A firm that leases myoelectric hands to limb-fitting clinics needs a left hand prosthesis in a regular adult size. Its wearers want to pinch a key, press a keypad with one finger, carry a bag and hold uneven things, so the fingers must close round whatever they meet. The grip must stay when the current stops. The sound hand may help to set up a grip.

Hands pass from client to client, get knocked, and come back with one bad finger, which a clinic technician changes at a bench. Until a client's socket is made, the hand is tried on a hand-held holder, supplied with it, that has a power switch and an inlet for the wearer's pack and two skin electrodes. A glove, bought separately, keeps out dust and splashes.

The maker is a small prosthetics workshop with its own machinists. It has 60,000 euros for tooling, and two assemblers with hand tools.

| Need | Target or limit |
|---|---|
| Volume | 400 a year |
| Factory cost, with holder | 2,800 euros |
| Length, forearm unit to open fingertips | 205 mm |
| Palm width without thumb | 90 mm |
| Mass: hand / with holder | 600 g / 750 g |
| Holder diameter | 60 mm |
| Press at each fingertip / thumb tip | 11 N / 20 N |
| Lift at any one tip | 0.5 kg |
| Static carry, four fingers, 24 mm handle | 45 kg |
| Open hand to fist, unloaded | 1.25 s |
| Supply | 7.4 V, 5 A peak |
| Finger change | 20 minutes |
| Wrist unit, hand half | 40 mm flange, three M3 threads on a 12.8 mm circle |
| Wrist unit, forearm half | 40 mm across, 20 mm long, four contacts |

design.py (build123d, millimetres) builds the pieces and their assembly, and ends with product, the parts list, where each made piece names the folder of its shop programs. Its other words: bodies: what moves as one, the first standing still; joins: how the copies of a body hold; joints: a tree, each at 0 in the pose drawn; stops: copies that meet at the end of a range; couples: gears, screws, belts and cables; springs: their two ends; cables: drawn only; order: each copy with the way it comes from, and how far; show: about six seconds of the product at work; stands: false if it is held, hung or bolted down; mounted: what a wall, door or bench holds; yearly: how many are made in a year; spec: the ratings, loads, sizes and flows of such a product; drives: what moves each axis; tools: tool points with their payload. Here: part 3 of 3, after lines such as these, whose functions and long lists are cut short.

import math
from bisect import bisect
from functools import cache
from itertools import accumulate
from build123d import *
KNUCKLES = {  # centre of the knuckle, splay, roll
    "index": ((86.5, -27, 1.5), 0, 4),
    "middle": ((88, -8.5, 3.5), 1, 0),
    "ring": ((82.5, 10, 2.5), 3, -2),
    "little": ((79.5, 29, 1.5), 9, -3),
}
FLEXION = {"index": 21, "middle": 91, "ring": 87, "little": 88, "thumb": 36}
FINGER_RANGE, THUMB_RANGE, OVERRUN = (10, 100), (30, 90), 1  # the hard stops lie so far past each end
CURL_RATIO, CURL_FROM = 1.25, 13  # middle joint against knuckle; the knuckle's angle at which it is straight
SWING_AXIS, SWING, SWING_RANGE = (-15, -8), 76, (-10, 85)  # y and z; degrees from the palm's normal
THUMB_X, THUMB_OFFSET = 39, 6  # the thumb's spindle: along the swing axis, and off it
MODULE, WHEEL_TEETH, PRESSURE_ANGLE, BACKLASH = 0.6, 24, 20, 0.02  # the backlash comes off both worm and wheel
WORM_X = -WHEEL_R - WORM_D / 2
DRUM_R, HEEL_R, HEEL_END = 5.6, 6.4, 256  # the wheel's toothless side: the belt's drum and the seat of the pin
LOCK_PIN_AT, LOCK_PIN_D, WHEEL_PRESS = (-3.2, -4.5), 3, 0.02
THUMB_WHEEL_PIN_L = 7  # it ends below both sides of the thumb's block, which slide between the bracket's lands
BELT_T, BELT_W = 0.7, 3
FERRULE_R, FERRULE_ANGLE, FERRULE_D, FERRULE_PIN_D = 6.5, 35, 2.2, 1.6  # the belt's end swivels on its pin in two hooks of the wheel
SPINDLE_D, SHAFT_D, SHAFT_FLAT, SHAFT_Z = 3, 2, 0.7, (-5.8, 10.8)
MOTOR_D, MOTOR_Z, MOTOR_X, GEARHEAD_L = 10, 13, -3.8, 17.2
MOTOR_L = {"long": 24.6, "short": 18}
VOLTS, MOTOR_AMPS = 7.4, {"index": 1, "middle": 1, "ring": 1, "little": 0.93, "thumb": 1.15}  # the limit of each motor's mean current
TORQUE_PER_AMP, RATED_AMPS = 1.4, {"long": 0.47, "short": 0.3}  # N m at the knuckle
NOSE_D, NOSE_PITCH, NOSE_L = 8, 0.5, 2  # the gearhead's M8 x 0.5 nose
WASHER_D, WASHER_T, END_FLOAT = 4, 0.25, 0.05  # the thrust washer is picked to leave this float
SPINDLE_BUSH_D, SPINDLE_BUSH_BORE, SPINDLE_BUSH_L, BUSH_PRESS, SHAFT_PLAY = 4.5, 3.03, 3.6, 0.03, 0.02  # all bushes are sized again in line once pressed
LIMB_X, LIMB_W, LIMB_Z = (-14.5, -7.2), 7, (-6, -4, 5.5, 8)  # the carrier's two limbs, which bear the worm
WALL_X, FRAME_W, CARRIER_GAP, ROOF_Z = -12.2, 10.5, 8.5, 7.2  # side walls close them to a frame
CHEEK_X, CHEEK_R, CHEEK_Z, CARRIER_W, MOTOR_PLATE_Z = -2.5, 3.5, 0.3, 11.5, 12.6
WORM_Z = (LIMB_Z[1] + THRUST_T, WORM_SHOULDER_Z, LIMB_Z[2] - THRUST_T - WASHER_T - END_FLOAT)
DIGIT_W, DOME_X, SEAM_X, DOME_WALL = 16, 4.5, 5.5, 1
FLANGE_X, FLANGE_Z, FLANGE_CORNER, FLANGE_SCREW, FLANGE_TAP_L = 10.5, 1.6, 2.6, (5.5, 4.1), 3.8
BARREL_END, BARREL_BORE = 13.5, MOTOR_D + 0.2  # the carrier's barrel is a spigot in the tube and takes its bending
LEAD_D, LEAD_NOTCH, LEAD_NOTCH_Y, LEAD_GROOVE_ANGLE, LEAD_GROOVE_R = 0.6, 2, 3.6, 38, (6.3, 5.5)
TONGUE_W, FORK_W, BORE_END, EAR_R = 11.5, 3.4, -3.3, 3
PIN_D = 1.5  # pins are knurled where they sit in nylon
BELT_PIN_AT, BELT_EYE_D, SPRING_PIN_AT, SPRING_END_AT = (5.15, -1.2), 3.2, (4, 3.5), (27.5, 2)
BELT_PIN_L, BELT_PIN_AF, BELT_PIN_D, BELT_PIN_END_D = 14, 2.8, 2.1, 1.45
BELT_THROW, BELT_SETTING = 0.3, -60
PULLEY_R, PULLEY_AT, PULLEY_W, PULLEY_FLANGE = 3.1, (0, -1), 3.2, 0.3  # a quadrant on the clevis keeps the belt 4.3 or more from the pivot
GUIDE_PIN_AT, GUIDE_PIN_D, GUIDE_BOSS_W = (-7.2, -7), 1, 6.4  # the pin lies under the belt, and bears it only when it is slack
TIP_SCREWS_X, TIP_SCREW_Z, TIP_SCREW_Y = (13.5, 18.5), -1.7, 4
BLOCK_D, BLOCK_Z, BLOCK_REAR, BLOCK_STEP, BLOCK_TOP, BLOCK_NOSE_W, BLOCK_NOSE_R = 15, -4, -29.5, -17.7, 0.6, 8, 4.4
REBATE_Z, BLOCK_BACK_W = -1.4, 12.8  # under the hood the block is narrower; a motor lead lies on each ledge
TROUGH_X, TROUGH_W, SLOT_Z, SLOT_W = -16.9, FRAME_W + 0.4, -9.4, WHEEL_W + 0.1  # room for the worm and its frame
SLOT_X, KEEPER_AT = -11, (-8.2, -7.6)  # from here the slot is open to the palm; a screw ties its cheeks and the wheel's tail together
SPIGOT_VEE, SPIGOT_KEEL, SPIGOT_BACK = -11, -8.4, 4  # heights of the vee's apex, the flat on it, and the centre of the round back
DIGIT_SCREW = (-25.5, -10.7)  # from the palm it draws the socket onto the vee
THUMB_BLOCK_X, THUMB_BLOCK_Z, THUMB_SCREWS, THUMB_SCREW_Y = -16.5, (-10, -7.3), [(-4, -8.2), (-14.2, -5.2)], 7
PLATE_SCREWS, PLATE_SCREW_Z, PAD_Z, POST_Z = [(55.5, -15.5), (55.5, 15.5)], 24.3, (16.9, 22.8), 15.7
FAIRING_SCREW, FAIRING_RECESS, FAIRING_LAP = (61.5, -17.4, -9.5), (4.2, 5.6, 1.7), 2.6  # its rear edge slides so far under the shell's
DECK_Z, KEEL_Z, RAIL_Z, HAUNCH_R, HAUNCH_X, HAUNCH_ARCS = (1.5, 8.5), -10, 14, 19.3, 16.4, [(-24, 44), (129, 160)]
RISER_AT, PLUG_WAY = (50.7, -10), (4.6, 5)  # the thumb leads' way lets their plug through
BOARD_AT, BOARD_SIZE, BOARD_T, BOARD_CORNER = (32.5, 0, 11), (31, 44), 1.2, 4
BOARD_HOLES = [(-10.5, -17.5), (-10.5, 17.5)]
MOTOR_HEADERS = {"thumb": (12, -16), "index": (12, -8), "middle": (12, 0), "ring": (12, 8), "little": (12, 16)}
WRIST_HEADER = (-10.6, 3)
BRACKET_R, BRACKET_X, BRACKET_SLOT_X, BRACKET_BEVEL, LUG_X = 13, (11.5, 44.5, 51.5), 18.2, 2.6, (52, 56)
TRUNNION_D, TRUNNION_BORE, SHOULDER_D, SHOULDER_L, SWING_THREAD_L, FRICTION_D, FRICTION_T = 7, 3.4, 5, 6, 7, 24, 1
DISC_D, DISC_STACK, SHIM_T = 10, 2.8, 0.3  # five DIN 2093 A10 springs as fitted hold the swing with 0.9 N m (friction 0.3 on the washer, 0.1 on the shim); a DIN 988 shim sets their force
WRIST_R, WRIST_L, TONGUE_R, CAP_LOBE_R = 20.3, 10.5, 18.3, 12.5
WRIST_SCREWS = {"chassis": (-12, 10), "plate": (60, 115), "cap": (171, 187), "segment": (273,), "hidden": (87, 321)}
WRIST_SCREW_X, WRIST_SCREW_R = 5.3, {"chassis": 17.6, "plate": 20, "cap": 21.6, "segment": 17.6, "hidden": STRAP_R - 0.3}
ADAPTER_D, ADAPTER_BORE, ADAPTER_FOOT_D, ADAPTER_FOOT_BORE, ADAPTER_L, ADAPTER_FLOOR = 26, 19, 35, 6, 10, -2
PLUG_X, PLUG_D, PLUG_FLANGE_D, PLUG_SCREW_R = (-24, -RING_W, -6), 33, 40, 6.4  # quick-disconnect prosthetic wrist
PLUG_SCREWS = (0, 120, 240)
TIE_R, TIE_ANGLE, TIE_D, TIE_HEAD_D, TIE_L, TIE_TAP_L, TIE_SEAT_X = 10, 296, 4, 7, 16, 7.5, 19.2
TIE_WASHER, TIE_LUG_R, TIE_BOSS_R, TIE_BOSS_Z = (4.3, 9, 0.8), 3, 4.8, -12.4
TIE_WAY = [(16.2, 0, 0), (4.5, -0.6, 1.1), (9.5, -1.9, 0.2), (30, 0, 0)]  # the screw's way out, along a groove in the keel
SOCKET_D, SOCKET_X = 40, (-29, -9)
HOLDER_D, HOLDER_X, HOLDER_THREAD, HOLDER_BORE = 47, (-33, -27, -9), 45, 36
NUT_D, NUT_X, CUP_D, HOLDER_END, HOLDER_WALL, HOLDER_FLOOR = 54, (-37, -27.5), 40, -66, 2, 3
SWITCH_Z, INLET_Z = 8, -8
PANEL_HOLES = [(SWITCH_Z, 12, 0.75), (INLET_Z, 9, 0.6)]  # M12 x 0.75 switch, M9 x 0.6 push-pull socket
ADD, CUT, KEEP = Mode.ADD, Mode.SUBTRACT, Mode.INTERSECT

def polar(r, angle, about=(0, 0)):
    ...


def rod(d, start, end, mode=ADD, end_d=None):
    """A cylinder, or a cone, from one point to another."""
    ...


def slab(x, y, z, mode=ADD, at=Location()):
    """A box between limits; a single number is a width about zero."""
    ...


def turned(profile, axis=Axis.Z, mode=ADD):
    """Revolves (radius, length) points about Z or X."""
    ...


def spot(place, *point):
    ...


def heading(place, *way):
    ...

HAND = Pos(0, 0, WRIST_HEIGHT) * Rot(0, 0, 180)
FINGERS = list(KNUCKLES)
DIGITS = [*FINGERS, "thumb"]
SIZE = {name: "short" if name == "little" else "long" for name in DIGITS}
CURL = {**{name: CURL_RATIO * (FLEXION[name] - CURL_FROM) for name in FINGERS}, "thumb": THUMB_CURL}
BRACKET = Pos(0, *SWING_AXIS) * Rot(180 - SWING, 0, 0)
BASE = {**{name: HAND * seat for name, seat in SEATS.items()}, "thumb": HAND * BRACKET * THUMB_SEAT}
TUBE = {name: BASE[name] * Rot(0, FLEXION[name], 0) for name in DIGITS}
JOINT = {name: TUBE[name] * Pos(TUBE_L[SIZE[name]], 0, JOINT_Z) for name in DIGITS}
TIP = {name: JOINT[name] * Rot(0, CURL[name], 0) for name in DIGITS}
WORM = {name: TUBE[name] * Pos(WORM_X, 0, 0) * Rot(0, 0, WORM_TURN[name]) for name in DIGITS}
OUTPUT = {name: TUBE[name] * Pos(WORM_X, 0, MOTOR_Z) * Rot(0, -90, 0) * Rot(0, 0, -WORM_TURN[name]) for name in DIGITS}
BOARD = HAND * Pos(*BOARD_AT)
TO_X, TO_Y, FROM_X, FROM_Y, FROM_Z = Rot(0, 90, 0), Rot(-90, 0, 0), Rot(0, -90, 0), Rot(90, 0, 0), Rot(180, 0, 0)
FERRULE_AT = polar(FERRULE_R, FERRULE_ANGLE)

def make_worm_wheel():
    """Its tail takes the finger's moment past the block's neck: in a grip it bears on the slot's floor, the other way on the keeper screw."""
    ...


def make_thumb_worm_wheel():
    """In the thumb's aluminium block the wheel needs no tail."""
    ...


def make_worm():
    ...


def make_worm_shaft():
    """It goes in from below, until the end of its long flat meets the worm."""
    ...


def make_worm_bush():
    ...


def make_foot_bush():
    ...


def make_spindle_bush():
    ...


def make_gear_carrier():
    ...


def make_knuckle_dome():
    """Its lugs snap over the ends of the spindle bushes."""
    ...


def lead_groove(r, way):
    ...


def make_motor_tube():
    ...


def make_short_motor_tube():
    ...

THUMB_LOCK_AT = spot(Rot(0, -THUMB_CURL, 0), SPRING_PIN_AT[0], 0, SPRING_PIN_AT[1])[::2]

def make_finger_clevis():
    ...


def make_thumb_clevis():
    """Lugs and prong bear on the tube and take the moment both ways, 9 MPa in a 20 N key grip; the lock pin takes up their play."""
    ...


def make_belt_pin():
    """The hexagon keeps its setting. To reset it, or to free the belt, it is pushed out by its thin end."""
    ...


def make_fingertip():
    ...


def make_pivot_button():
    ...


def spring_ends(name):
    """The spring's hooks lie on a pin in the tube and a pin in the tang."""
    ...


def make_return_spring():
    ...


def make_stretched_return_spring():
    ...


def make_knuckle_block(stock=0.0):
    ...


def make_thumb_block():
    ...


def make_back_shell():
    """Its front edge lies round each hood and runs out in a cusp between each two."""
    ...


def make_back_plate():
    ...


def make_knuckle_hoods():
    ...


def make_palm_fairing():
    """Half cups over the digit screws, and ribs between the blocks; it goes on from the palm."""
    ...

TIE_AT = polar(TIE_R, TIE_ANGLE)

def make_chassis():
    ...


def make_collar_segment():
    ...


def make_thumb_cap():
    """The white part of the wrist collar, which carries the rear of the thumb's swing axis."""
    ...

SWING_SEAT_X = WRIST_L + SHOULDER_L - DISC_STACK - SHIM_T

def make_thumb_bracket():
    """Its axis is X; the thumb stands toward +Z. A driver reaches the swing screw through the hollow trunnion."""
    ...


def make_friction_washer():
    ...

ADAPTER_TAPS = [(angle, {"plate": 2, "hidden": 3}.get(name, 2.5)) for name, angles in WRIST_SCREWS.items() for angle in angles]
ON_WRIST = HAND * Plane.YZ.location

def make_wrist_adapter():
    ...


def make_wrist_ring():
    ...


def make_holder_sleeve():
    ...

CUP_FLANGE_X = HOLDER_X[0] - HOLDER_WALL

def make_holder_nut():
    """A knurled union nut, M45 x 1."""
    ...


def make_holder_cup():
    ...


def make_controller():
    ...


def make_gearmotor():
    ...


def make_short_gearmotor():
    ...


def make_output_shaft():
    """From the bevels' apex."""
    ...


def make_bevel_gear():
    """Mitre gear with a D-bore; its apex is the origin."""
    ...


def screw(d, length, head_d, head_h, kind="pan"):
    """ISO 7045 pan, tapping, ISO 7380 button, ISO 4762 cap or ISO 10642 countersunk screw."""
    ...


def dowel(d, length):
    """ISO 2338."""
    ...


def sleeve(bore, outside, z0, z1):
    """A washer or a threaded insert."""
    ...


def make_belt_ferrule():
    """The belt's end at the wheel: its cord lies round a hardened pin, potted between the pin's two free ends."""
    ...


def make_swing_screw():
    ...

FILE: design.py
@cache
def make_wrist_plug():
    """Hand half of the quick-disconnect wrist: flange, cage, ring of detent balls, coaxial socket."""
    rear, neck, front = PLUG_X
    r = PLUG_D / 2
    with BuildPart() as part:
        turned([(3.05, rear), (r - 0.8, rear), (r, rear + 0.8), (r, rear + 8), (r - 1, rear + 8), (r - 1, neck - 3), (r, neck - 3), (r, neck), (PLUG_FLANGE_D / 2, neck), (PLUG_FLANGE_D / 2, front), (0, front), (0, neck - 3), (3.05, neck - 3)])
        turned([(9.5, rear), (13, rear), (13, neck - 2), (9.5, neck - 2)], mode=CUT)
        for angle in range(0, 360, 20):
            rod(3, (*polar(r - 1.2, angle), rear + 4.5), (*polar(r + 1, angle), rear + 4.5), CUT)
            rod(2.6, (*polar(r - 1.2, angle), rear + 4.5), (*polar(r - 0.1, angle), rear + 4.5), end_d=1.2)
        for angle in PLUG_SCREWS:
            rod(3, (*polar(PLUG_SCREW_R, angle), front), (*polar(PLUG_SCREW_R, angle), front - 6), CUT)
    return part.part


@cache
def make_wrist_socket():
    """Forearm half, with the four-pole coaxial pin."""
    rear, front = SOCKET_X
    r, bore, floor = SOCKET_D / 2, PLUG_D / 2 + 0.05, PLUG_X[0] - 0.05
    with BuildPart() as part:
        turned([(0, rear), (r - 0.5, rear), (r, rear + 0.5), (r, front), (bore + 0.6, front), (bore, front - 0.6), (bore, floor), (3, floor), (3, floor + 6), (2.2, floor + 6), (2.2, floor + 11), (0, floor + 11)])
    return part.part


@cache
def make_motor_header():
    with BuildPart() as part:
        slab(4.2, 4, (0, 5.3))
        slab(2.6, 2.8, (1, 6), CUT)
        slab((-2.2, 0), 1.6, (2.2, 6), CUT)
    return part.part


@cache
def make_motor_plug():
    with BuildPart() as part:
        slab(2.6, 2.85, (1, 6.7))
        slab((-2, 0), 1.5, (2.4, 6.7))
        slab((-2.85, 0), 1.5, (5.5, 6.7))
    return part.part


@cache
def make_wrist_header():
    with BuildPart() as part:
        slab((-4.2, 3.4), 12, (0, 2.2))
        slab((-5, 1.6), 9.4, (0.3, 1.9), CUT)
    return part.part


@cache
def make_wrist_lead_plug():
    with BuildPart() as part:
        slab((-4.6, 1.6), 9.45, (0.3, 1.9))
    return part.part


@cache
def make_power_switch():
    with BuildPart() as part:
        turned([(0, -14), (5, -14), (5, -10), (6, -10), (6, 0), (7, 0), (7, 1), (6, 1.6), (4.2, 1.6), (4.2, 3), (3.6, 3.6), (0, 3.8)])
        for x in (-3, 3):
            slab((x - 0.8, x + 0.8), 0.8, (-18, -14))
    return part.part


@cache
def make_inlet():
    """Four-pole panel socket for the battery and the two electrodes."""
    with BuildPart() as part:
        turned([(0, -9), (4.5, -9), (4.5, 0), (5, 0), (5, 1.2), (3.5, 1.2), (3.5, -6), (0, -6)])
        for angle in range(45, 360, 90):
            rod(1, (*polar(1.7, angle), -11), (*polar(1.7, angle), -2))
    return part.part


# ---------------------------------------------------------------- assembly
LONG = [name for name in DIGITS if SIZE[name] == "long"]
SIDES = (-1, 1)


def crosswise(place, at, length):
    """A pin's place, centred across a digit."""
    return place * Pos(at[0], -length / 2, at[1]) * TO_Y


EYE_AT = polar(BELT_THROW, BELT_SETTING, BELT_PIN_AT)


def outward(place, way, y):
    return place * Pos(0, way * y, 0) * (TO_Y if way > 0 else FROM_Y)


def on_collar(name):
    return [HAND * Rot(angle, 0, 0) * Pos(WRIST_SCREW_X, WRIST_SCREW_R[name], 0) * TO_Y for angle in WRIST_SCREWS[name]]


def on_swing_axis(x):
    return HAND * Pos(x, *SWING_AXIS) * TO_X


def spring_place(name):
    a, b = spring_ends(name)
    return Plane(a, z_dir=b - a).location


def on_panel(z):
    return HAND * Pos(HOLDER_END, 0, z) * FROM_X * Rot(0, 0, 90)


def on_board(at):
    return BOARD * Pos(*at, BOARD_T)


if __name__ == "__main__":
    assembly = Compound(children=[
        ON_WRIST * make_holder_sleeve(),  # Holder sleeve-1
        ON_WRIST * make_holder_nut(),  # Holder nut-1
        ON_WRIST * make_holder_cup(),  # Holder cup-1
        on_panel(SWITCH_Z) * make_power_switch(),  # Power switch-1
        on_panel(INLET_Z) * make_inlet(),  # Inlet socket-1

        ON_WRIST * make_wrist_socket(),  # Wrist socket-1
        ON_WRIST * make_wrist_plug(),  # Wrist plug-1
        ON_WRIST * make_wrist_ring(),  # Wrist ring-1
        ON_WRIST * make_wrist_adapter(),  # Wrist adapter-1
        *[ON_WRIST * Pos(*polar(PLUG_SCREW_R, angle), ADAPTER_FLOOR) * screw(3, 8, 5.5, 3, "cap") for angle in PLUG_SCREWS],  # Adapter screw
        HAND * make_chassis(),  # Chassis-1
        HAND * Pos(TIE_SEAT_X, *TIE_AT) * TO_X * sleeve(*TIE_WASHER[:2], 0, TIE_WASHER[2]),  # Tie washer-1
        HAND * Pos(TIE_SEAT_X + TIE_WASHER[2], *TIE_AT) * TO_X * screw(TIE_D, TIE_L, TIE_HEAD_D, TIE_D, "cap"),  # Tie screw-1
        HAND * make_collar_segment(),  # Collar segment-1
        HAND * make_thumb_cap(),  # Thumb cap-1
        *[place * screw(2.5, 8, 5, 2.1) for place in on_collar("chassis") + on_collar("segment")],  # Collar screw
        *[place * screw(2.5, 12, 5, 2.1) for place in on_collar("cap")],  # Cap screw
        *[place * screw(3, 6, 5.7, 1.65, "button") for place in on_collar("hidden")],  # Chassis screw
        HAND * make_back_shell(),  # Back shell-1
        HAND * make_back_plate(),  # Back plate-1
        HAND * make_knuckle_hoods(),  # Knuckle hoods-1
        HAND * make_palm_fairing(),  # Palm fairing-1
        HAND * Pos(*FAIRING_SCREW) * FROM_Z * screw(2, 5, 3.8, 1.66, "tapping"),  # Fairing screw-1
        *[place * screw(2, 10, 4.48, 1.24, "sunk") for place in on_collar("plate")],  # Tongue screw
        *[HAND * Pos(*at, PLATE_SCREW_Z) * screw(2.5, 12, 5, 2.1) for at in PLATE_SCREWS],  # Plate screw
        *[HAND * Pos(*at, POST_Z) * sleeve(2.5, 3.5, -4, 0) for at in PLATE_SCREWS],  # Plate insert
        BOARD * make_controller(),  # Controller-1
        *[BOARD * Pos(*at) * sleeve(2, 3, -3, 0) for at in BOARD_HOLES],  # Board insert
        *[on_board(at) * screw(2, 4, 4, 1.6) for at in BOARD_HOLES],  # Board screw
        *[on_board(MOTOR_HEADERS[name]) * make_motor_header() for name in DIGITS],  # Motor header
        *[on_board(MOTOR_HEADERS[name]) * make_motor_plug() for name in DIGITS],  # Motor plug
        on_board(WRIST_HEADER) * make_wrist_header(),  # Supply header-1
        on_board(WRIST_HEADER) * make_wrist_lead_plug(),  # Supply plug-1
        HAND * BRACKET * make_thumb_bracket(),  # Thumb bracket-1
        on_swing_axis(WRIST_L) * sleeve(4, 5, -8, 0),  # Swing insert-1
        ON_WRIST * Pos(*SWING_AXIS, WRIST_L) * make_friction_washer(),  # Friction washer-1
        on_swing_axis(SWING_SEAT_X) * sleeve(SHOULDER_D + 0.1, DISC_D, 0, SHIM_T),  # Shim washer-1
        on_swing_axis(SWING_SEAT_X + SHIM_T) * sleeve(SHOULDER_D + 0.2, DISC_D, 0, DISC_STACK),  # Disc spring stack-1
        on_swing_axis(WRIST_L + SHOULDER_L) * make_swing_screw(),  # Swing screw-1
        BASE["thumb"] * make_thumb_block(),  # Thumb block-1
        *[BASE["thumb"] * Pos(x, THUMB_SCREW_Y, z) * TO_Y * screw(2, 16, 3.8, 2, "cap") for x, z in THUMB_SCREWS],  # Block screw
        *[BASE[name] * make_knuckle_block() for name in FINGERS],  # Knuckle block
        *[BASE[name] * Pos(DIGIT_SCREW[0], 0, SPIGOT_KEEL + 0.1) * FROM_Z * sleeve(3, 4, -6, 0) for name in FINGERS],  # Digit insert
        *[BASE[name] * Pos(DIGIT_SCREW[0], 0, DIGIT_SCREW[1]) * FROM_Z * screw(3, 8, 6.72, 1.86, "sunk") for name in FINGERS],  # Digit screw
        *[crosswise(BASE[name], KEEPER_AT, -BLOCK_NOSE_W) * screw(1.6, 8, 3, 1.33, "tapping") for name in FINGERS],  # Keeper screw
        *[BASE[name] * FROM_Y * make_worm_wheel() for name in FINGERS],  # Worm wheel
        BASE["thumb"] * FROM_Y * make_thumb_worm_wheel(),  # Thumb worm wheel-1
        *[crosswise(BASE[name], FERRULE_AT, 0) * make_belt_ferrule() for name in FINGERS],  # Belt ferrule
        *[crosswise(BASE[name], LOCK_PIN_AT, BLOCK_NOSE_W) * dowel(LOCK_PIN_D, BLOCK_NOSE_W) for name in FINGERS],  # Wheel pin
        crosswise(BASE["thumb"], LOCK_PIN_AT, THUMB_WHEEL_PIN_L) * dowel(LOCK_PIN_D, THUMB_WHEEL_PIN_L),  # Thumb wheel pin-1
        *[crosswise(BASE[name], (0, 0), DIGIT_W) * dowel(SPINDLE_D, DIGIT_W) for name in DIGITS],  # Spindle
        *[TUBE[name] * make_gear_carrier() for name in DIGITS],  # Gear carrier
        *[outward(TUBE[name], -way, -CARRIER_GAP / 2 - SPINDLE_BUSH_L) * make_spindle_bush() for name in DIGITS for way in SIDES],  # Spindle bush
        *[TUBE[name] * Pos(WORM_X, 0, LIMB_Z[2]) * make_worm_bush() for name in DIGITS],  # Worm bush
        *[TUBE[name] * Pos(WORM_X, 0, LIMB_Z[1]) * FROM_Z * make_foot_bush() for name in DIGITS],  # Foot bush
        *[WORM[name] * make_worm() for name in DIGITS],  # Worm
        *[TUBE[name] * Pos(WORM_X, 0, WORM_Z[2]) * sleeve(SHAFT_D + 0.1, WASHER_D, 0, WASHER_T) for name in DIGITS],  # Thrust washer
        *[WORM[name] * make_worm_shaft() for name in DIGITS],  # Worm shaft
        *[WORM[name] * Pos(0, 0, MOTOR_Z) * make_bevel_gear() for name in DIGITS],  # Worm bevel gear
        *[OUTPUT[name] * make_bevel_gear() for name in DIGITS],  # Motor bevel gear
        *[OUTPUT[name] * make_output_shaft() for name in LONG],  # Gearmotor shaft
        OUTPUT["little"] * make_output_shaft(),  # Short gearmotor shaft-1
        *[TUBE[name] * Pos(MOTOR_X, 0, MOTOR_Z) * make_gearmotor() for name in LONG],  # Gearmotor
        TUBE["little"] * Pos(MOTOR_X, 0, MOTOR_Z) * make_short_gearmotor(),  # Short gearmotor-1
        *[TUBE[name] * make_knuckle_dome() for name in DIGITS],  # Knuckle dome
        *[TUBE[name] * make_motor_tube() for name in LONG],  # Motor tube
        TUBE["little"] * make_short_motor_tube(),  # Short motor tube-1
        *[TUBE[name] * Pos(FLANGE_X, way * FLANGE_SCREW[0], FLANGE_SCREW[1]) * TO_X * screw(1.6, 8, 3.2, 1.3) for name in DIGITS for way in SIDES],  # Flange screw
        *[crosswise(JOINT[name], GUIDE_PIN_AT, 6) * dowel(GUIDE_PIN_D, 6) for name in FINGERS],  # Guide pin
        *[crosswise(JOINT[name], SPRING_PIN_AT, 10) * dowel(PIN_D, 10) for name in FINGERS],  # Spring pin
        *[outward(JOINT[name], way, TONGUE_W / 2) * make_pivot_button() for name in DIGITS for way in SIDES],  # Pivot button
        *[TIP[name] * make_finger_clevis() for name in FINGERS],  # Finger clevis
        TIP["thumb"] * make_thumb_clevis(),  # Thumb clevis-1
        crosswise(TIP["thumb"], THUMB_LOCK_AT, 14) * dowel(PIN_D, 14),  # Thumb lock pin-1
        *[crosswise(TIP[name], BELT_PIN_AT, 0) * Rot(0, 0, -BELT_SETTING) * make_belt_pin() for name in FINGERS],  # Belt pin
        *[crosswise(TIP[name], EYE_AT, BELT_W) * sleeve(BELT_PIN_D + 0.05, BELT_EYE_D, 0, BELT_W) for name in FINGERS],  # Belt eye
        *[crosswise(TIP[name], SPRING_END_AT, 5) * dowel(PIN_D, 5) for name in FINGERS],  # Tang pin
        spring_place("index") * make_return_spring(),  # Return spring-1
        *[spring_place(name) * make_stretched_return_spring() for name in FINGERS[1:]],  # Stretched return spring
        *[TIP[name] * make_fingertip() for name in DIGITS],  # Fingertip
        *[TIP[name] * Pos(x, TIP_SCREW_Y, TIP_SCREW_Z) * TO_Y * screw(2, 6.5, 3.8, 1.66, "tapping") for name in DIGITS for x in TIP_SCREWS_X],  # Tip screw
    ])


# ---------------------------------------------------------------- the product
def one(piece, name):
    """The digit's copy of a piece."""
    if piece in ("Gearmotor", "Gearmotor shaft", "Motor tube"):
        return f"{piece}-{LONG.index(name) + 1}" if name in LONG else f"Short {piece.lower()}-1"
    if name == "thumb" and piece in ("Knuckle block", "Finger clevis"):
        return f"Thumb {piece.split()[1]}-1"
    if name == "thumb" and piece in ("Worm wheel", "Wheel pin"):
        return f"Thumb {piece.lower()}-1"
    if piece == "Return spring" and name != "index":
        return f"Stretched return spring-{FINGERS.index(name)}"
    return f"{piece}-{DIGITS.index(name) + 1}"


def two(piece, name):
    return [f"{piece}-{2 * DIGITS.index(name) + k}" for k in (1, 2)]


def each(name, *pieces):
    return [one(piece, name) for piece in pieces]


def every(piece, count):
    return [f"{piece}-{k + 1}" for k in range(count)]


def digit_bodies(name):
    tube = [*each(name, "Gear carrier", "Gearmotor", "Knuckle dome", "Motor tube", "Worm bush", "Foot bush"), *(copy for piece in ("Spindle bush", "Flange screw", "Pivot button") for copy in two(piece, name))]
    tip = [*each(name, "Finger clevis", "Fingertip"), *two("Tip screw", name)]
    gears = {f"{name} worm": each(name, "Worm", "Worm shaft", "Thrust washer", "Worm bevel gear"), f"{name} motor shaft": each(name, "Gearmotor shaft", "Motor bevel gear")}
    if name == "thumb":
        return {name: [*tube, *tip, "Thumb lock pin-1"], **gears}
    return {name: tube + each(name, "Guide pin", "Spring pin"), f"{name} tip": tip + each(name, "Belt pin", "Belt eye", "Tang pin", "Return spring"), **gears}


def hinge(name, on, moves, place, axis, **more):
    return {"name": name, "type": "hinge", "on": on, "moves": moves, "at": spot(place, 0, 0, 0), "axis": heading(place, *axis), **more}


def travel(name):
    return [limit - FLEXION[name] for limit in (THUMB_RANGE if name == "thumb" else FINGER_RANGE)]


def digit_joints(name):
    yield hinge(f"{name} knuckle", "thumb base" if name == "thumb" else "palm", name, BASE[name], (0, 1, 0), range=travel(name), **({} if name in FINGERS else {"after": {"thumb swing": 40}}))
    yield hinge(f"{name} worm", name, f"{name} worm", WORM[name], (0, 0, 1))
    yield hinge(f"{name} motor", name, f"{name} motor shaft", OUTPUT[name], (0, 0, 1))
    if name in FINGERS:
        yield hinge(f"{name} middle joint", name, f"{name} tip", JOINT[name], (0, 1, 0), range=[CURL_RATIO * angle for angle in travel(name)])


def digit_stops(name):
    for piece, end, past in zip(("Gear carrier", "Motor tube"), travel(name), (-OVERRUN, OVERRUN)):
        yield {"joint": f"{name} knuckle", "at": end + past, "between": each(name, piece, "Knuckle block")}


def digit_couples(name):
    yield {"follows": f"{name} worm", "drive": f"{name} knuckle", "ratio": WHEEL_TEETH, "between": each(name, "Worm", "Worm wheel")}
    yield {"follows": f"{name} motor", "drive": f"{name} worm", "ratio": -1, "between": each(name, "Motor bevel gear", "Worm bevel gear")}
    if name in FINGERS:
        # The belt only pulls and the spring opens; the true curl lies within 3 degrees of this mean ratio
        yield {"follows": f"{name} middle joint", "drive": f"{name} knuckle", "ratio": CURL_RATIO, "cable": True}


def digit_joins(name):
    carrier, tube, clevis, wheel = each(name, "Gear carrier", "Motor tube", "Finger clevis", "Worm wheel")
    yield from ([bush, carrier, "press"] for bush in two("Spindle bush", name) + each(name, "Worm bush", "Foot bush"))
    yield from ([button, tube, "press"] for button in two("Pivot button", name))
    yield [one("Spindle", name), wheel, "press"]
    yield [*each(name, "Wheel pin", "Knuckle block"), "press"]
    yield [*each(name, "Worm", "Worm shaft"), "glue"]  # retaining compound holds worm and bevels endwise; flats carry the torque
    yield [*each(name, "Worm bevel gear", "Worm shaft"), "glue"]
    yield [*each(name, "Motor bevel gear", "Gearmotor shaft"), "glue"]
    yield from ([bush, one("Knuckle dome", name), "snap"] for bush in two("Spindle bush", name))
    yield [one("Motor header", name), "Controller-1", "solder"]
    yield [*each(name, "Motor plug", "Motor header"), "press"]  # a latched plug, which a finger releases
    if name in FINGERS:
        yield from ([pin, tube, "press"] for pin in each(name, "Guide pin", "Spring pin"))
        yield from ([pin, clevis, "press"] for pin in each(name, "Belt pin", "Tang pin"))


def put(copies, place, *moves):
    """A step of assembly; the moves lead from the copies' place outward."""
    copies = [copies] if isinstance(copies, str) else copies
    ways = [heading(place, *move) for move in moves]
    if len(ways) > 1:
        return {"put": copies, "path": ways}
    return {"put": copies, "from": tuple(Vector(ways[0]).normalized()), "travel": Vector(ways[0]).length}


def digit_order(name):
    base, tube, tip = BASE[name], TUBE[name], TIP[name]
    finger = name in FINGERS
    yield {"group": f"{name} motor", "steps": [{"put": each(name, "Gearmotor", "Gearmotor shaft")}, put(one("Motor bevel gear", name), tube, (-10, 0, 0))]}
    if finger:
        yield {"group": f"{name} wheel", "steps": [{"put": [one("Worm wheel", name)]}, put(one("Belt ferrule", name), base, (-0.2, 0, 0.8), (0.4, 0, 0.6), (0.5, 0, 0.1), (7, 0, -1))]}
    yield {"group": f"{name} block", "steps": [
        {"put": [one("Knuckle block", name)]},
        put(f"@{name} wheel" if finger else one("Worm wheel", name), base, (0, 0, 20)),
        put(one("Wheel pin", name), base, (0, 15, 0)),
        *([put(one("Keeper screw", name), base, (0, 15, 0))] if finger else []),
    ]}
    yield {"group": f"{name} drive", "steps": [
        {"put": [one("Gear carrier", name)]},
        *(put(bush, tube, (0, 0, -3 * way), (-15, 0, 0)) for bush, way in zip(each(name, "Foot bush", "Worm bush"), SIDES)),
        *(put(bush, tube, (0, 10 * way, 0)) for bush, way in zip(two("Spindle bush", name), SIDES)),
        put(one("Worm", name), tube, (-15, 0, 0)),
        put(one("Thrust washer", name), tube, (-15, 0, 0)),
        put(one("Worm shaft", name), tube, (0, 0, -22)),
        put(one("Worm bevel gear", name), tube, (0, 0, 15)),
        put(f"@{name} motor", tube, (25, 0, 0)),
        put(one("Knuckle dome", name), tube, (-30, 0, 0)),
        put(f"@{name} block", tube, (1.4, 0, 0), (0, 0, -25)),
        put(one("Spindle", name), tube, (0, 20, 0)),
        put(one("Motor tube", name), tube, (45, 0, 0)),
        put(two("Flange screw", name), tube, (60, 0, 0)),
        *([put(each(name, "Guide pin", "Spring pin"), tube, (0, 18, 0))] if finger else []),
    ]}
    if finger:  # the belt's eye has come through the tube, and stands out of its fork
        yield {"group": f"{name} clevis", "steps": [{"put": [one("Finger clevis", name)]}, put(one("Belt eye", name), tip, (0, 0, -10))]}
    yield {"group": f"{name} digit", "steps": [
        {"put": [f"@{name} drive"]},
        put(f"@{name} clevis", tip if CURL[name] < 90 else tube * TO_X, (25, 0, 0)) if finger else put("Thumb clevis-1", tube, (25, 0, 0)),
        *(put(button, tube, (0, 12 * way, 0)) for button, way in zip(two("Pivot button", name), SIDES)),
        *([put(one("Belt pin", name), tip, (0, -20, 0))] if finger else []),
        *([put(one("Return spring", name), spring_place(name), (0, 0, 30)), put(one("Tang pin", name), tube, (0, 15, 0))] if finger else [put("Thumb lock pin-1", tube, (0, 20, 0))]),
        put(one("Fingertip", name), tip, (15, 0, 0)),
        put(two("Tip screw", name), tube, (0, 15, 0)),
    ]}


def run(body, place, *points):
    return [[body, spot(place, *point)] for point in points]


def belt(name, y):
    """One strand of the belt: straight from its ferrule, over the drum in a closed finger, along its channel and round the quadrant to its eye.
    Both ends swivel; the tightest bend that works, on the quadrant, is 25 cords across."""
    t = BELT_T / 2
    onto_drum = FERRULE_ANGLE - math.degrees(math.acos((DRUM_R + t) / FERRULE_R))
    drum = [polar(DRUM_R + t, angle) for angle in range(round(onto_drum), 91 - FLEXION[name], -6)]
    x, z = (a - b for a, b in zip(EYE_AT, PULLEY_AT))
    off_pulley = math.degrees(math.atan2(z, x) - math.acos((PULLEY_R + t) / math.hypot(x, z)))
    pulley = [polar(PULLEY_R + t, angle, PULLEY_AT) for angle in range(round(CURL[name]) - 86, round(off_pulley), 8)]
    stretches = [("palm", BASE[name], [FERRULE_AT, *drum]), (name, TUBE[name], [(BARREL_END, 6.3)]), (f"{name} tip", TIP[name], [*pulley, EYE_AT])]
    points = [[body, spot(place, x, y, z)] for body, place, stretch in stretches for x, z in stretch]
    for end, beside, d in ((points[0], points[1], FERRULE_D), (points[-1], points[-2], BELT_EYE_D)):
        end[1] = tuple(Vector(end[1]) + (Vector(beside[1]) - Vector(end[1])).normalized() * d / 2)
    return {"d": BELT_T, "finish": "#c9a23c plastic", "through": points}


def motor_lead(name, way):
    """From the motor's terminal along its groove and through the carrier's notch; under the dome's side it bows round the spindle bush.
    Silicone holds it in the notch and on the block's ledge. Every way is open or as wide as the plug."""
    y, side, end = way * 0.45, way * (CARRIER_W / 2 + 0.5), MOTOR_X + GEARHEAD_L + MOTOR_L[SIZE[name]]
    near, far = (lead_groove(r, way) for r in LEAD_GROOVE_R)
    points = run(name, TUBE[name], (end + 0.55, way * 3.5, MOTOR_Z), (end + 0.5, way * 3.3, 10.2), (end - 0.2, *far), (end - 2, *far),
                 (BARREL_END + 1, *lead_groove(CARRIER_W / 2 + 0.4, way)), (SEAM_X, near[0], near[1] - 0.15), (DOME_X - 0.3, way * 5, ROOF_Z + 0.3), (DOME_X - 1.2, side, ROOF_Z), (0, side, ROOF_Z - 0.4))
    bow = 3 + (FINGER_RANGE[1] - FLEXION[name]) / 13  # the slack of an open digit, which it takes up as it closes
    points += run(name, TUBE[name], *((x, side, z) for x, z in (polar(bow + 0.5, 130), polar(bow, 150 + FLEXION[name] / 3))))
    base = "palm" if name in FINGERS else "thumb base"
    points += run(base, BASE[name], *((x, side, z) for x, z in [polar(bow, 175 - 0.4 * FLEXION[name])]))
    if name in FINGERS:
        ledge, z = way * (BLOCK_BACK_W + LEAD_D) / 2, REBATE_Z + LEAD_D / 2 + 0.1
        over = RAIL_Z + 1.2 - KNUCKLES[name][0][2]
        points += run(base, BASE[name], (-bow - 1.2, ledge, z + bow / 7), (min(-11, -bow - 4), ledge, z), (BLOCK_STEP + 2, ledge, z), (BLOCK_STEP - 1, ledge, 1), (BLOCK_STEP - 2.5, ledge, SPIGOT_BACK + 1),
                      (BLOCK_STEP - 3.5, way * 5, 9.5), (BLOCK_REAR + 4, y - 1, over), (BLOCK_REAR - 3, y - 1, over))
    else:  # out of the bracket's window, along its groove and round its nose, where the swing's slack lies, to the riser
        points += run(base, HAND * BRACKET, (THUMB_X - 1.6, side, -3), (THUMB_X - 2, way * 5.9, -8.4), (THUMB_X - 3.5, way * 4, -10.2), (THUMB_X - 3.5, way * 1.6, -11), (THUMB_X - 1.5, y, -12.2), (BRACKET_X[1] + 3.5, y, -12.2))
        points += run("palm", HAND, *((RISER_AT[0] + y, *polar(11.8, angle, SWING_AXIS)) for angle in (105 - SWING, 50)), *((RISER_AT[0] + y, RISER_AT[1], z) for z in (5, RAIL_Z + 2)))
    points += run("palm", on_board(MOTOR_HEADERS[name]), (2.6, y, 8.2), (1, y, 9), (0, way * 0.5, 6.7))
    return {"d": LEAD_D, "finish": "#8a4a2e plastic" if way < 0 else "#a8382a plastic", "through": points}


def wrist_lead(k):
    """Supply, return, open and close signals, from the plug's slip rings. A turn in the adapter's bore lets the controller be plugged outside the hand."""
    y = (1.5 - k) * 1.2
    turn = [(2.2 + angle / 90, *polar(5.8 + y, angle + 90, polar(-1.3, TIE_ANGLE))) for angle in range(0, 361, 45)]
    return {"d": 1.1, "finish": LEAD_COLOURS[k], "through": [
        *run("palm", HAND, (PLUG_X[2], y, 0), (0, y, 0.3), *turn, (11.5, 1.3 * y + WRIST_HEADER[1], 6.5), (13.5, 1.5 * y + WRIST_HEADER[1], 11)),
        *run("palm", on_board(WRIST_HEADER), (-4.6, 3 - 2 * k, 1.1))]}


def holder_lead(k, *points):
    return {"d": 1.1, "finish": LEAD_COLOURS[k], "through": run("holder", HAND, *points)}


def grip(seconds, swing=SWING, wrist=0, **flexion):
    return {"move": {"wrist": wrist, "thumb swing": SWING - swing, **{f"{name} knuckle": flexion.get(name, FLEXION[name]) - FLEXION[name] for name in DIGITS}}, "seconds": seconds}


def made(name, material, finish, **more):
    return {name: {"folder": name.lower().replace(" ", "_"), "material": material, "finish": finish, **more}}


def knurled_pin(d, length, more=""):
    return {"bought": f"hardened knurled pin {d} x {length}{more}", "material": "stainless steel 420", "finish": "stainless steel", "grams": round(dowel(d, length).volume * 0.0079, 2)}


def thread(male, d, pitch, start, end):
    return {"male": male, "d": d, "pitch": pitch, "from": start, "to": end}


PAD = (38, 0, -7.3)
LEAD_COLOURS = ["red plastic", "black plastic", "white plastic", "blue plastic"]
INLET_PINS = [(HOLDER_END + 11, *polar(1.7, angle, (0, INLET_Z))) for angle in range(45, 360, 90)]
NYLON, SMOKY_NYLON, GREY, TAN, DARK_TAN = "#c3bd9f plastic", "#aeaaa0 plastic", "#bab49c plastic", "#f7d6a0 plastic", "#eab869 plastic"  # the digits' nylon is translucent
MOTORS = {
    "long": "coreless DC motor 10 mm, 1.5 W, 22000 rpm at 7.4 V, planetary gearbox 64:1",
    "short": "coreless DC motor 10 mm, 1 W, 22000 rpm at 7.4 V, planetary gearbox 64:1",
}
PLAIN = ", its middle plain and polished"
NOSE = [thread(True, NOSE_D, NOSE_PITCH, (0, 0, 0), (-NOSE_L, 0, 0))]
WRIST_UNIT = "quick-disconnect prosthetic wrist with ball detent and four-pole coaxial slip ring, 6 A"
BEVEL = {"bought": "mitre bevel gear, module 0.4, 15 teeth, 2 mm D-bore", "material": "case-hardening steel 16MnCr5", "finish": "steel", "grams": 0.3}

product = {
    "name": "Five-motor myoelectric prosthetic hand",
    "yearly": 400,
    "pieces": {
        **made("Chassis", "PA12", GREY),
        **made("Collar segment", "PA12", GREY),
        **made("Thumb cap", "PA12", "#f1e9df plastic"),
        **made("Thumb bracket", "PA12", NYLON),
        **made("Back shell", "PA12", TAN),
        **made("Back plate", "PA12", GREY),
        **made("Knuckle hoods", "PA12", DARK_TAN),
        **made("Palm fairing", "PA12", DARK_TAN),
        **made("Knuckle block", "PA6-GF30", SMOKY_NYLON),
        **made("Knuckle dome", "PA6", "#b8b2a2 plastic"),
        **made("Motor tube", "PA6", SMOKY_NYLON),
        **made("Short motor tube", "PA6", SMOKY_NYLON),
        **made("Finger clevis", "PA6", NYLON),
        **made("Thumb clevis", "PA6", NYLON),
        **made("Fingertip", "PA6", NYLON),
        **made("Pivot button", "acetal (POM)", NYLON),
        **made("Thumb block", "aluminium 7075-T6", "aluminium", threads=[thread(False, 2, 0.4, (x, BLOCK_NOSE_W / 2, z), (x, SLOT_W / 2, z)) for x, z in THUMB_SCREWS]),
        **made("Gear carrier", "aluminium 7075-T6", "aluminium", threads=[
            thread(False, NOSE_D, NOSE_PITCH, (MOTOR_X, 0, MOTOR_Z), (MOTOR_X - NOSE_L, 0, MOTOR_Z)),
            *(thread(False, 1.6, 0.35, (SEAM_X, way * FLANGE_SCREW[0], FLANGE_SCREW[1]), (SEAM_X - FLANGE_TAP_L, way * FLANGE_SCREW[0], FLANGE_SCREW[1])) for way in SIDES)]),
        **made("Worm", "alloy steel 42CrMo4", "steel"),
        **made("Worm shaft", "stainless steel 420", "stainless steel"),
        **made("Worm wheel", "age-hardened bronze CuNi15Sn8", "bronze"),
        **made("Thumb worm wheel", "phosphor bronze", "bronze"),
        **made("Worm bush", "phosphor bronze", "bronze"),
        **made("Foot bush", "phosphor bronze", "bronze"),
        **made("Belt pin", "stainless steel 420", "stainless steel"),
        **made("Spindle bush", "phosphor bronze", "bronze"),
        **made("Return spring", "spring steel", "steel"),
        **made("Stretched return spring", "spring steel", "steel"),
        **made("Friction washer", "phenolic laminate", "#8a6a48 plastic"),
        **made("Wrist adapter", "stainless steel 303", "stainless steel", threads=[
            thread(False, d, {2: 0.4, 2.5: 0.45, 3: 0.5}[d], (*polar(ADAPTER_D / 2, angle), WRIST_SCREW_X), (*polar(ADAPTER_BORE / 2, angle), WRIST_SCREW_X)) for angle, d in ADAPTER_TAPS]
            + [thread(False, TIE_D, 0.7, (*TIE_AT, ADAPTER_L), (*TIE_AT, ADAPTER_L - TIE_TAP_L))]),
        **made("Wrist ring", "acetal (POM)", "#ece6ea plastic"),
        **made("Holder sleeve", "aluminium 6061-T6", "black anodised", threads=[thread(True, HOLDER_THREAD, 1, (0, 0, HOLDER_X[1] - 2), (0, 0, HOLDER_X[0]))]),
        **made("Holder nut", "aluminium 6061-T6", "black anodised", threads=[thread(False, HOLDER_THREAD, 1, (0, 0, NUT_X[1]), (0, 0, CUP_FLANGE_X + 2))]),
        **made("Holder cup", "aluminium 6061-T6", "black anodised", threads=[thread(False, d, pitch, (0, z, HOLDER_END), (0, z, HOLDER_END + HOLDER_FLOOR)) for z, d, pitch in PANEL_HOLES]),
        **made("Controller", "FR4", "green"),
        "Gearmotor": {"bought": MOTORS["long"], "finish": "steel", "grams": 17.5, "threads": NOSE},
        "Gearmotor shaft": {"bought": MOTORS["long"], "finish": "steel", "grams": 0.3},  # the turning part of the same unit
        "Short gearmotor": {"bought": MOTORS["short"], "finish": "steel", "grams": 15, "threads": NOSE},
        "Short gearmotor shaft": {"bought": MOTORS["short"], "finish": "steel", "grams": 0.3},
        "Worm bevel gear": BEVEL,
        "Motor bevel gear": BEVEL,
        "Wrist plug": {"bought": WRIST_UNIT, "finish": "brass", "grams": 90, "threads": [
            thread(False, 3, 0.5, (*polar(PLUG_SCREW_R, angle), PLUG_X[2]), (*polar(PLUG_SCREW_R, angle), PLUG_X[2] - 6)) for angle in PLUG_SCREWS]},
        "Wrist socket": {"bought": WRIST_UNIT, "finish": "stainless steel", "grams": 60},
        "Power switch": {"bought": "latching push-button switch M12, 12 V 6 A", "finish": "black plastic", "grams": 5, "threads": [thread(True, 12, 0.75, (0, 0, 0), (0, 0, -10))]},
        "Inlet socket": {"bought": "four-pole push-pull panel socket M9, 7.4 V 7 A", "finish": "nickel", "grams": 4, "threads": [thread(True, 9, 0.6, (0, 0, 0), (0, 0, -9))]},
        "Motor header": {"bought": "Pico-Clasp two-pole header, 2 A", "finish": "white plastic", "grams": 0.1},
        "Motor plug": {"bought": "Pico-Clasp two-pole keyed plug, 2 A", "finish": "white plastic", "grams": 0.1},
        "Supply header": {"bought": "Pico-Lock 2.0 four-pole header, 6 A", "finish": "black plastic", "grams": 0.2},
        "Supply plug": {"bought": "Pico-Lock 2.0 four-pole keyed plug, 6 A", "finish": "black plastic", "grams": 0.2},
        **{name: knurled_pin(*size) for name, size in {
            "Wheel pin": (LOCK_PIN_D, BLOCK_NOSE_W), "Spring pin": (PIN_D, 10, PLAIN), "Tang pin": (PIN_D, 5, PLAIN), "Thumb lock pin": (PIN_D, 14),
            "Guide pin": (GUIDE_PIN_D, 6, PLAIN), "Thumb wheel pin": (LOCK_PIN_D, THUMB_WHEEL_PIN_L)}.items()},
        "Disc spring stack": {"bought": "five disc springs DIN 2093 A10 in series, free height 3.75, 325 N at 2.8", "material": "stainless spring steel 301", "finish": "stainless steel", "grams": 1.1},
        # The belt is bought finished, to length within 0.1: its 0.25 aramid cord is wound endless round ferrule and eye, eight turns, and cast in polyurethane.
        "Belt ferrule": {"bought": "hardened end pin 1.6 x 5, wound into the tendon belt", "material": "stainless steel 420", "finish": "stainless steel", "grams": 0.09},
        "Belt eye": {"bought": "thimble 2.15 x 3.2 x 3, wound into the tendon belt", "material": "brass C260", "finish": "brass", "grams": 0.1},
        "Thrust washer": {"bought": "PTFE-faced thrust washer 2.1 x 4, in steps of 0.02 about 0.25", "material": "stainless spring steel 301", "finish": "dark grey plastic", "grams": 0.02},
        "Shim washer": {"bought": "shim washer DIN 988 5 x 10 x 0.3", "material": "stainless steel 304", "finish": "stainless steel", "grams": 0.1},
        "Swing screw": {"bought": "low-head shoulder screw 5 x 6, M4", "finish": "stainless steel", "grams": 2.5, "threads": [thread(True, 4, 0.7, (0, 0, -SHOULDER_L), (0, 0, -SHOULDER_L - SWING_THREAD_L))]},
        **{name: {"bought": standard, "finish": "brass" if "insert" in name else "stainless steel"} for name, standard in {
            "Adapter screw": "ISO4762 M3x8", "Collar screw": "ISO7045 M2.5x8", "Cap screw": "ISO7045 M2.5x12", "Tongue screw": "ISO10642 M2x10", "Plate screw": "ISO7045 M2.5x12",
            "Board screw": "ISO7045 M2x4", "Digit screw": "ISO10642 M3x8", "Flange screw": "ISO7045 M1.6x8", "Keeper screw": "TAPPING 1.6x8", "Tip screw": "TAPPING 2x6.5",
            "Plate insert": "INSERT M2.5x4", "Board insert": "INSERT M2x3", "Digit insert": "INSERT M3x6", "Swing insert": "INSERT M4x8", "Chassis screw": "ISO7380 M3x6", "Block screw": "ISO4762 M2x16",
            "Fairing screw": "TAPPING 2x5", "Spindle": "ISO2338 3x16", "Tie screw": "ISO4762 M4x16", "Tie washer": "ISO7089 M4"}.items()},
    },
    "bodies": {
        "holder": ["Holder sleeve-1", "Holder nut-1", "Holder cup-1", "Power switch-1", "Inlet socket-1", "Wrist socket-1"],
        "palm": [
            *(f"{piece}-1" for piece in ("Chassis", "Wrist plug", "Wrist ring", "Wrist adapter", "Collar segment", "Thumb cap", "Back shell", "Back plate", "Knuckle hoods", "Palm fairing",
                                         "Tie screw", "Tie washer", "Fairing screw", "Controller", "Supply header", "Supply plug", "Swing insert", "Friction washer", "Shim washer", "Disc spring stack", "Swing screw")),
            *(copy for piece in ("Cap screw", "Chassis screw", "Tongue screw", "Plate screw", "Plate insert", "Board insert", "Board screw") for copy in every(piece, 2)),
            *every("Adapter screw", 3), *every("Collar screw", 3), *every("Motor header", 5), *every("Motor plug", 5),
            *(copy for name in FINGERS for copy in each(name, "Knuckle block", "Digit insert", "Digit screw", "Keeper screw", "Worm wheel", "Belt ferrule", "Wheel pin", "Spindle"))],
        "thumb base": ["Thumb bracket-1", *every("Block screw", 2), *each("thumb", "Knuckle block", "Worm wheel", "Wheel pin", "Spindle")],
        **{body: copies for name in DIGITS for body, copies in digit_bodies(name).items()},
    },

    # Gearhead noses, the swing screw and the screws into metal get thread-locker, which is listed as no join
    "joins": [
        ["Wrist socket-1", "Holder sleeve-1", "glue"],
        ["Supply header-1", "Controller-1", "solder"],
        ["Supply plug-1", "Supply header-1", "press"],  # a latched plug
        ["Swing insert-1", "Thumb cap-1", "press"],  # all inserts are knurled and set with heat
        *(["Thumb lock pin-1", piece, "press"] for piece in each("thumb", "Finger clevis", "Motor tube")),
        *([insert, "Chassis-1", "press"] for insert in every("Digit insert", 4) + every("Plate insert", 2) + every("Board insert", 2)),
        *(join for name in DIGITS for join in digit_joins(name)),
    ],
    "joints": [
        hinge("wrist", "holder", "palm", ON_WRIST * Pos(0, 0, PLUG_X[0] + 8), (0, 0, 1), holds_by=["Wrist socket-1", "Wrist plug-1"]),  # turned by hand, like the thumb's swing
        hinge("thumb swing", "palm", "thumb base", on_swing_axis(THUMB_X), (0, 0, 1), range=[SWING - SWING_RANGE[1], SWING - SWING_RANGE[0]], holds_by=["Friction washer-1", "Thumb bracket-1"]),
        *(joint for name in DIGITS for joint in digit_joints(name)),
    ],
    "stops": [
        *({"joint": "thumb swing", "at": SWING - end, "between": ["Thumb bracket-1", "Thumb cap-1"]} for end in SWING_RANGE),
        *(stop for name in DIGITS for stop in digit_stops(name)),
    ],
    "couples": [couple for name in DIGITS for couple in digit_couples(name)],
    # 64 x 24 = 1536:1; 3.2 mN m an ampere. Gears and bushes run in PTFE grease (friction 0.08): with the thrust washer the train is 29 % efficient.
    # At its limit the thumb presses with 20 N (lever 80), and a long finger with 11 N in any pose (lever 125 at most, belt included).
    # The short motor, which alone fits the little finger, gives 11 N there too (lever 118 at most); beyond that its worm holds.
    # With 5.4 and 7 ohm, all reach their limit on a pack run down to 6.6 V while their windings are cold.
    "drives": [{"joint": f"{name} knuckle", "by": each(name, "Gearmotor", "Gearmotor shaft"), "speed": 86,
                "rated": round(TORQUE_PER_AMP * RATED_AMPS[SIZE[name]], 2), "peak": round(TORQUE_PER_AMP * MOTOR_AMPS[name], 2)} for name in DIGITS],
    # The load at a fingertip is an estimate.
    "tools": [{"on": one("Fingertip", name), "at": spot(TIP[name], *PAD), "payload_kg": 0.5} for name in DIGITS],
    "springs": [{"copy": one("Return spring", name), "from": [name, tuple(spring_ends(name)[0])], "to": [f"{name} tip", tuple(spring_ends(name)[1])]} for name in FINGERS],
    # 7.4 V, 5 A peak: the wearer's two-cell pack with its own protection, inlet socket, power switch (which stops all drives), wrist slip rings, J1 and the 5 A fuse.
    # 3.3 V, 20 mA: regulator U2, for the microcontroller U1, which reads both electrodes through the other two slip rings.
    # Motors, which U1 holds to 4.9 A in all, on two leads each: index, middle, ring, little finger and thumb on J2 to J6.
    # Each has an H-bridge of four 12 A MOSFETs, a gate driver (U3 to U7) and a 0.1 ohm shunt; a stall draws 1.5 A at most, and the fuse guards against a short.
    # U1 reads the battery, and each shunt through a 1 ms low-pass; that reading over the duty cycle is the mean current, which it holds to the motor's limit by 31 kHz PWM with slow decay.
    # It stops a motor after 0.1 s above 80 % of its limit (above half of it when opening), and after 2 s in any case; its watchdog drops all outputs.
    # There is no brake or encoder: the worms hold the grip.
    "cables": [
        *(belt(name, y) for name in FINGERS for y in (-1, 0, 1)),
        *(motor_lead(name, way) for name in DIGITS for way in SIDES),
        *(wrist_lead(k) for k in range(4)),
        holder_lead(0, INLET_PINS[0], (HOLDER_END + 24, 3, -2), (HOLDER_END + 23, 3, SWITCH_Z - 1), (HOLDER_END + 18, 3, SWITCH_Z)),
        holder_lead(0, (HOLDER_END + 18, -3, SWITCH_Z), (SOCKET_X[0], 0, 2)),
        *(holder_lead(k, INLET_PINS[k], (SOCKET_X[0], *polar(2, 90 + 90 * k))) for k in (1, 2, 3)),
    ],
    # Belts and leads go in with their digits
    # A belt is changed on the open finger: belt pin and two flange screws out, tube off, ferrule lifted from its hooks.
    # A finger comes off forward by its one screw, under the palm fairing; its plug is reached under the back plate. Shell, hoods, thumb and wrist stay on.
    "order": [
        *(group for name in DIGITS for group in digit_order(name)),
        {"group": "swing screw", "steps": [{"put": ["Swing screw-1"]}, *(put(f"{piece}-1", HAND, (-15, 0, 0)) for piece in ("Disc spring stack", "Shim washer"))]},
        {"group": "thumb unit", "steps": [
            {"put": ["Thumb cap-1"]},
            *(put(f"{piece}-1", HAND, (15, 0, 0)) for piece in ("Swing insert", "Friction washer", "Thumb bracket")),
            put("@swing screw", HAND * BRACKET, (15.5, 0, 0), (0, 0, 25)),
            put("@thumb digit", HAND * BRACKET, (0, 0, 35)),
            put(every("Block screw", 2), HAND * BRACKET, (0, 30, 0)),
        ]},
        {"group": "holder end", "steps": [{"put": ["Holder cup-1"]}, put("Inlet socket-1", HAND, (-20, 0, 0)), put("Power switch-1", HAND, (-25, 0, 0))]},
        {"group": "wrist", "steps": [
            {"put": ["Wrist socket-1", "Wrist plug-1"]},
            put("Wrist ring-1", HAND, (15, 0, 0)),
            put("Wrist adapter-1", HAND, (15, 0, 0)),
            put(every("Adapter screw", 3), HAND, (25, 0, 0)),
            put("Holder sleeve-1", HAND, (-25, 0, 0)),
            put("@holder end", HAND, (-15, 0, 0)),
            put("Holder nut-1", HAND, (-50, 0, 0)),
        ]},
        {"put": ["Chassis-1"]},
        put(every("Plate insert", 2) + every("Board insert", 2), HAND, (0, 0, 20)),
        *(put(one("Digit insert", name), BASE[name], (0, 0, -25)) for name in FINGERS),
        put("Knuckle hoods-1", HAND, (0, -0.6, 30)),
        put("Back shell-1", HAND, (-8, -0.6, 0), (-17, 0, -1.2), (-15, -0.4, 0), (-17, 0, 0), (-3, 1, 3), (-30, 0, 0)),  # from the wrist, like a sleeve
        put("Tie washer-1", HAND, (0, 0, -5.5), (0, -40, 0)),  # a dab of grease keeps it in its seat
        put("@thumb unit", HAND, (-4.3, 0, 0), (0, -30, -25)),
        put("@wrist", HAND, (-20, 0, 0)),
        put("Tie screw-1", HAND, *TIE_WAY),
        *(put(copy, place, (0, 0, 20)) for copy, place in zip(every("Chassis screw", 2), on_collar("hidden"))),
        put("Collar segment-1", HAND, (0, 10, -20)),
        *(put(copy, place, (0, 0, 20)) for copy, place in zip(every("Collar screw", 3) + every("Cap screw", 2), on_collar("chassis") + on_collar("segment") + on_collar("cap"))),
        {"group": "controller", "steps": [{"put": ["Controller-1"]}, put([*every("Motor header", 5), "Supply header-1"], HAND, (0, 0, 10)), put("Supply plug-1", HAND, (-12, 0, 0))]},  # above the hand, on the wrist leads' slack
        put("@controller", HAND, (0, 0, 25)),
        put(every("Board screw", 2), HAND, (0, 0, 20)),
        *(put(f"@{name} digit", BASE[name], (70, 0, 0)) for name in FINGERS),  # open or closed, they pass under the hoods
        *(put(one("Digit screw", name), BASE[name], (0, 0, -15), (0, 90, 0)) for name in FINGERS),
        put("Palm fairing-1", HAND, (FAIRING_LAP + 0.2, 0.2, -0.7), (0, 0, -12.5), (0, 22, 0), (-8, 55, 0)),
        put("Fairing screw-1", HAND, (0, 0, -10)),
        put(every("Motor plug", 5), HAND, (0, 0, 20)),
        put("Back plate-1", HAND, (0, 0, 25)),
        put(every("Plate screw", 2), HAND, (0, 0, 15)),
        *(put(copy, place, (0, 0, 20)) for copy, place in zip(every("Tongue screw", 2), on_collar("plate"))),
    ],
    "show": [
        grip(1, index=10, middle=10, ring=10, little=10, thumb=30),  # open hand
        grip(0.8, swing=11, wrist=-70, index=10, middle=10, ring=10, little=10, thumb=30),  # thumb opposed
        grip(0.9, swing=11, wrist=-70, index=50, middle=40, ring=32, little=26, thumb=62),  # pinch
        grip(0.7, swing=55, wrist=-70, index=15, middle=15, ring=15, little=15, thumb=30),
        grip(1.1, swing=55, wrist=-70, index=62, middle=90, ring=90, little=90, thumb=77),  # key grip
        grip(0.7, swing=55, wrist=-35, index=92, middle=92, ring=92, little=92, thumb=60),  # fist
        grip(0.9),  # pointing
    ],
    "stands": False,
    "mounted": ["Holder sleeve-1"],
    # 510 g for the hand; 160 g for the holder with its half of the wrist is an estimate.
    "spec": {"grams": 510 + 160, "volts": 7.4, "loads": [
        *({"on": one("Motor tube", name), "newtons": 110, "way": heading(TUBE[name], 0, 0, 1), "at": spot(TUBE[name], 23.5, 0, 4.5)} for name in FINGERS),  # 45 kg on a 24 mm handle in four fingers, the static limit
        *({"on": one("Fingertip", name), "newtons": 11 if name in FINGERS else 20, "way": heading(TIP[name], 0, 0, 1), "at": spot(TIP[name], *PAD)} for name in DIGITS),  # pinch and key grip
    ]},
}
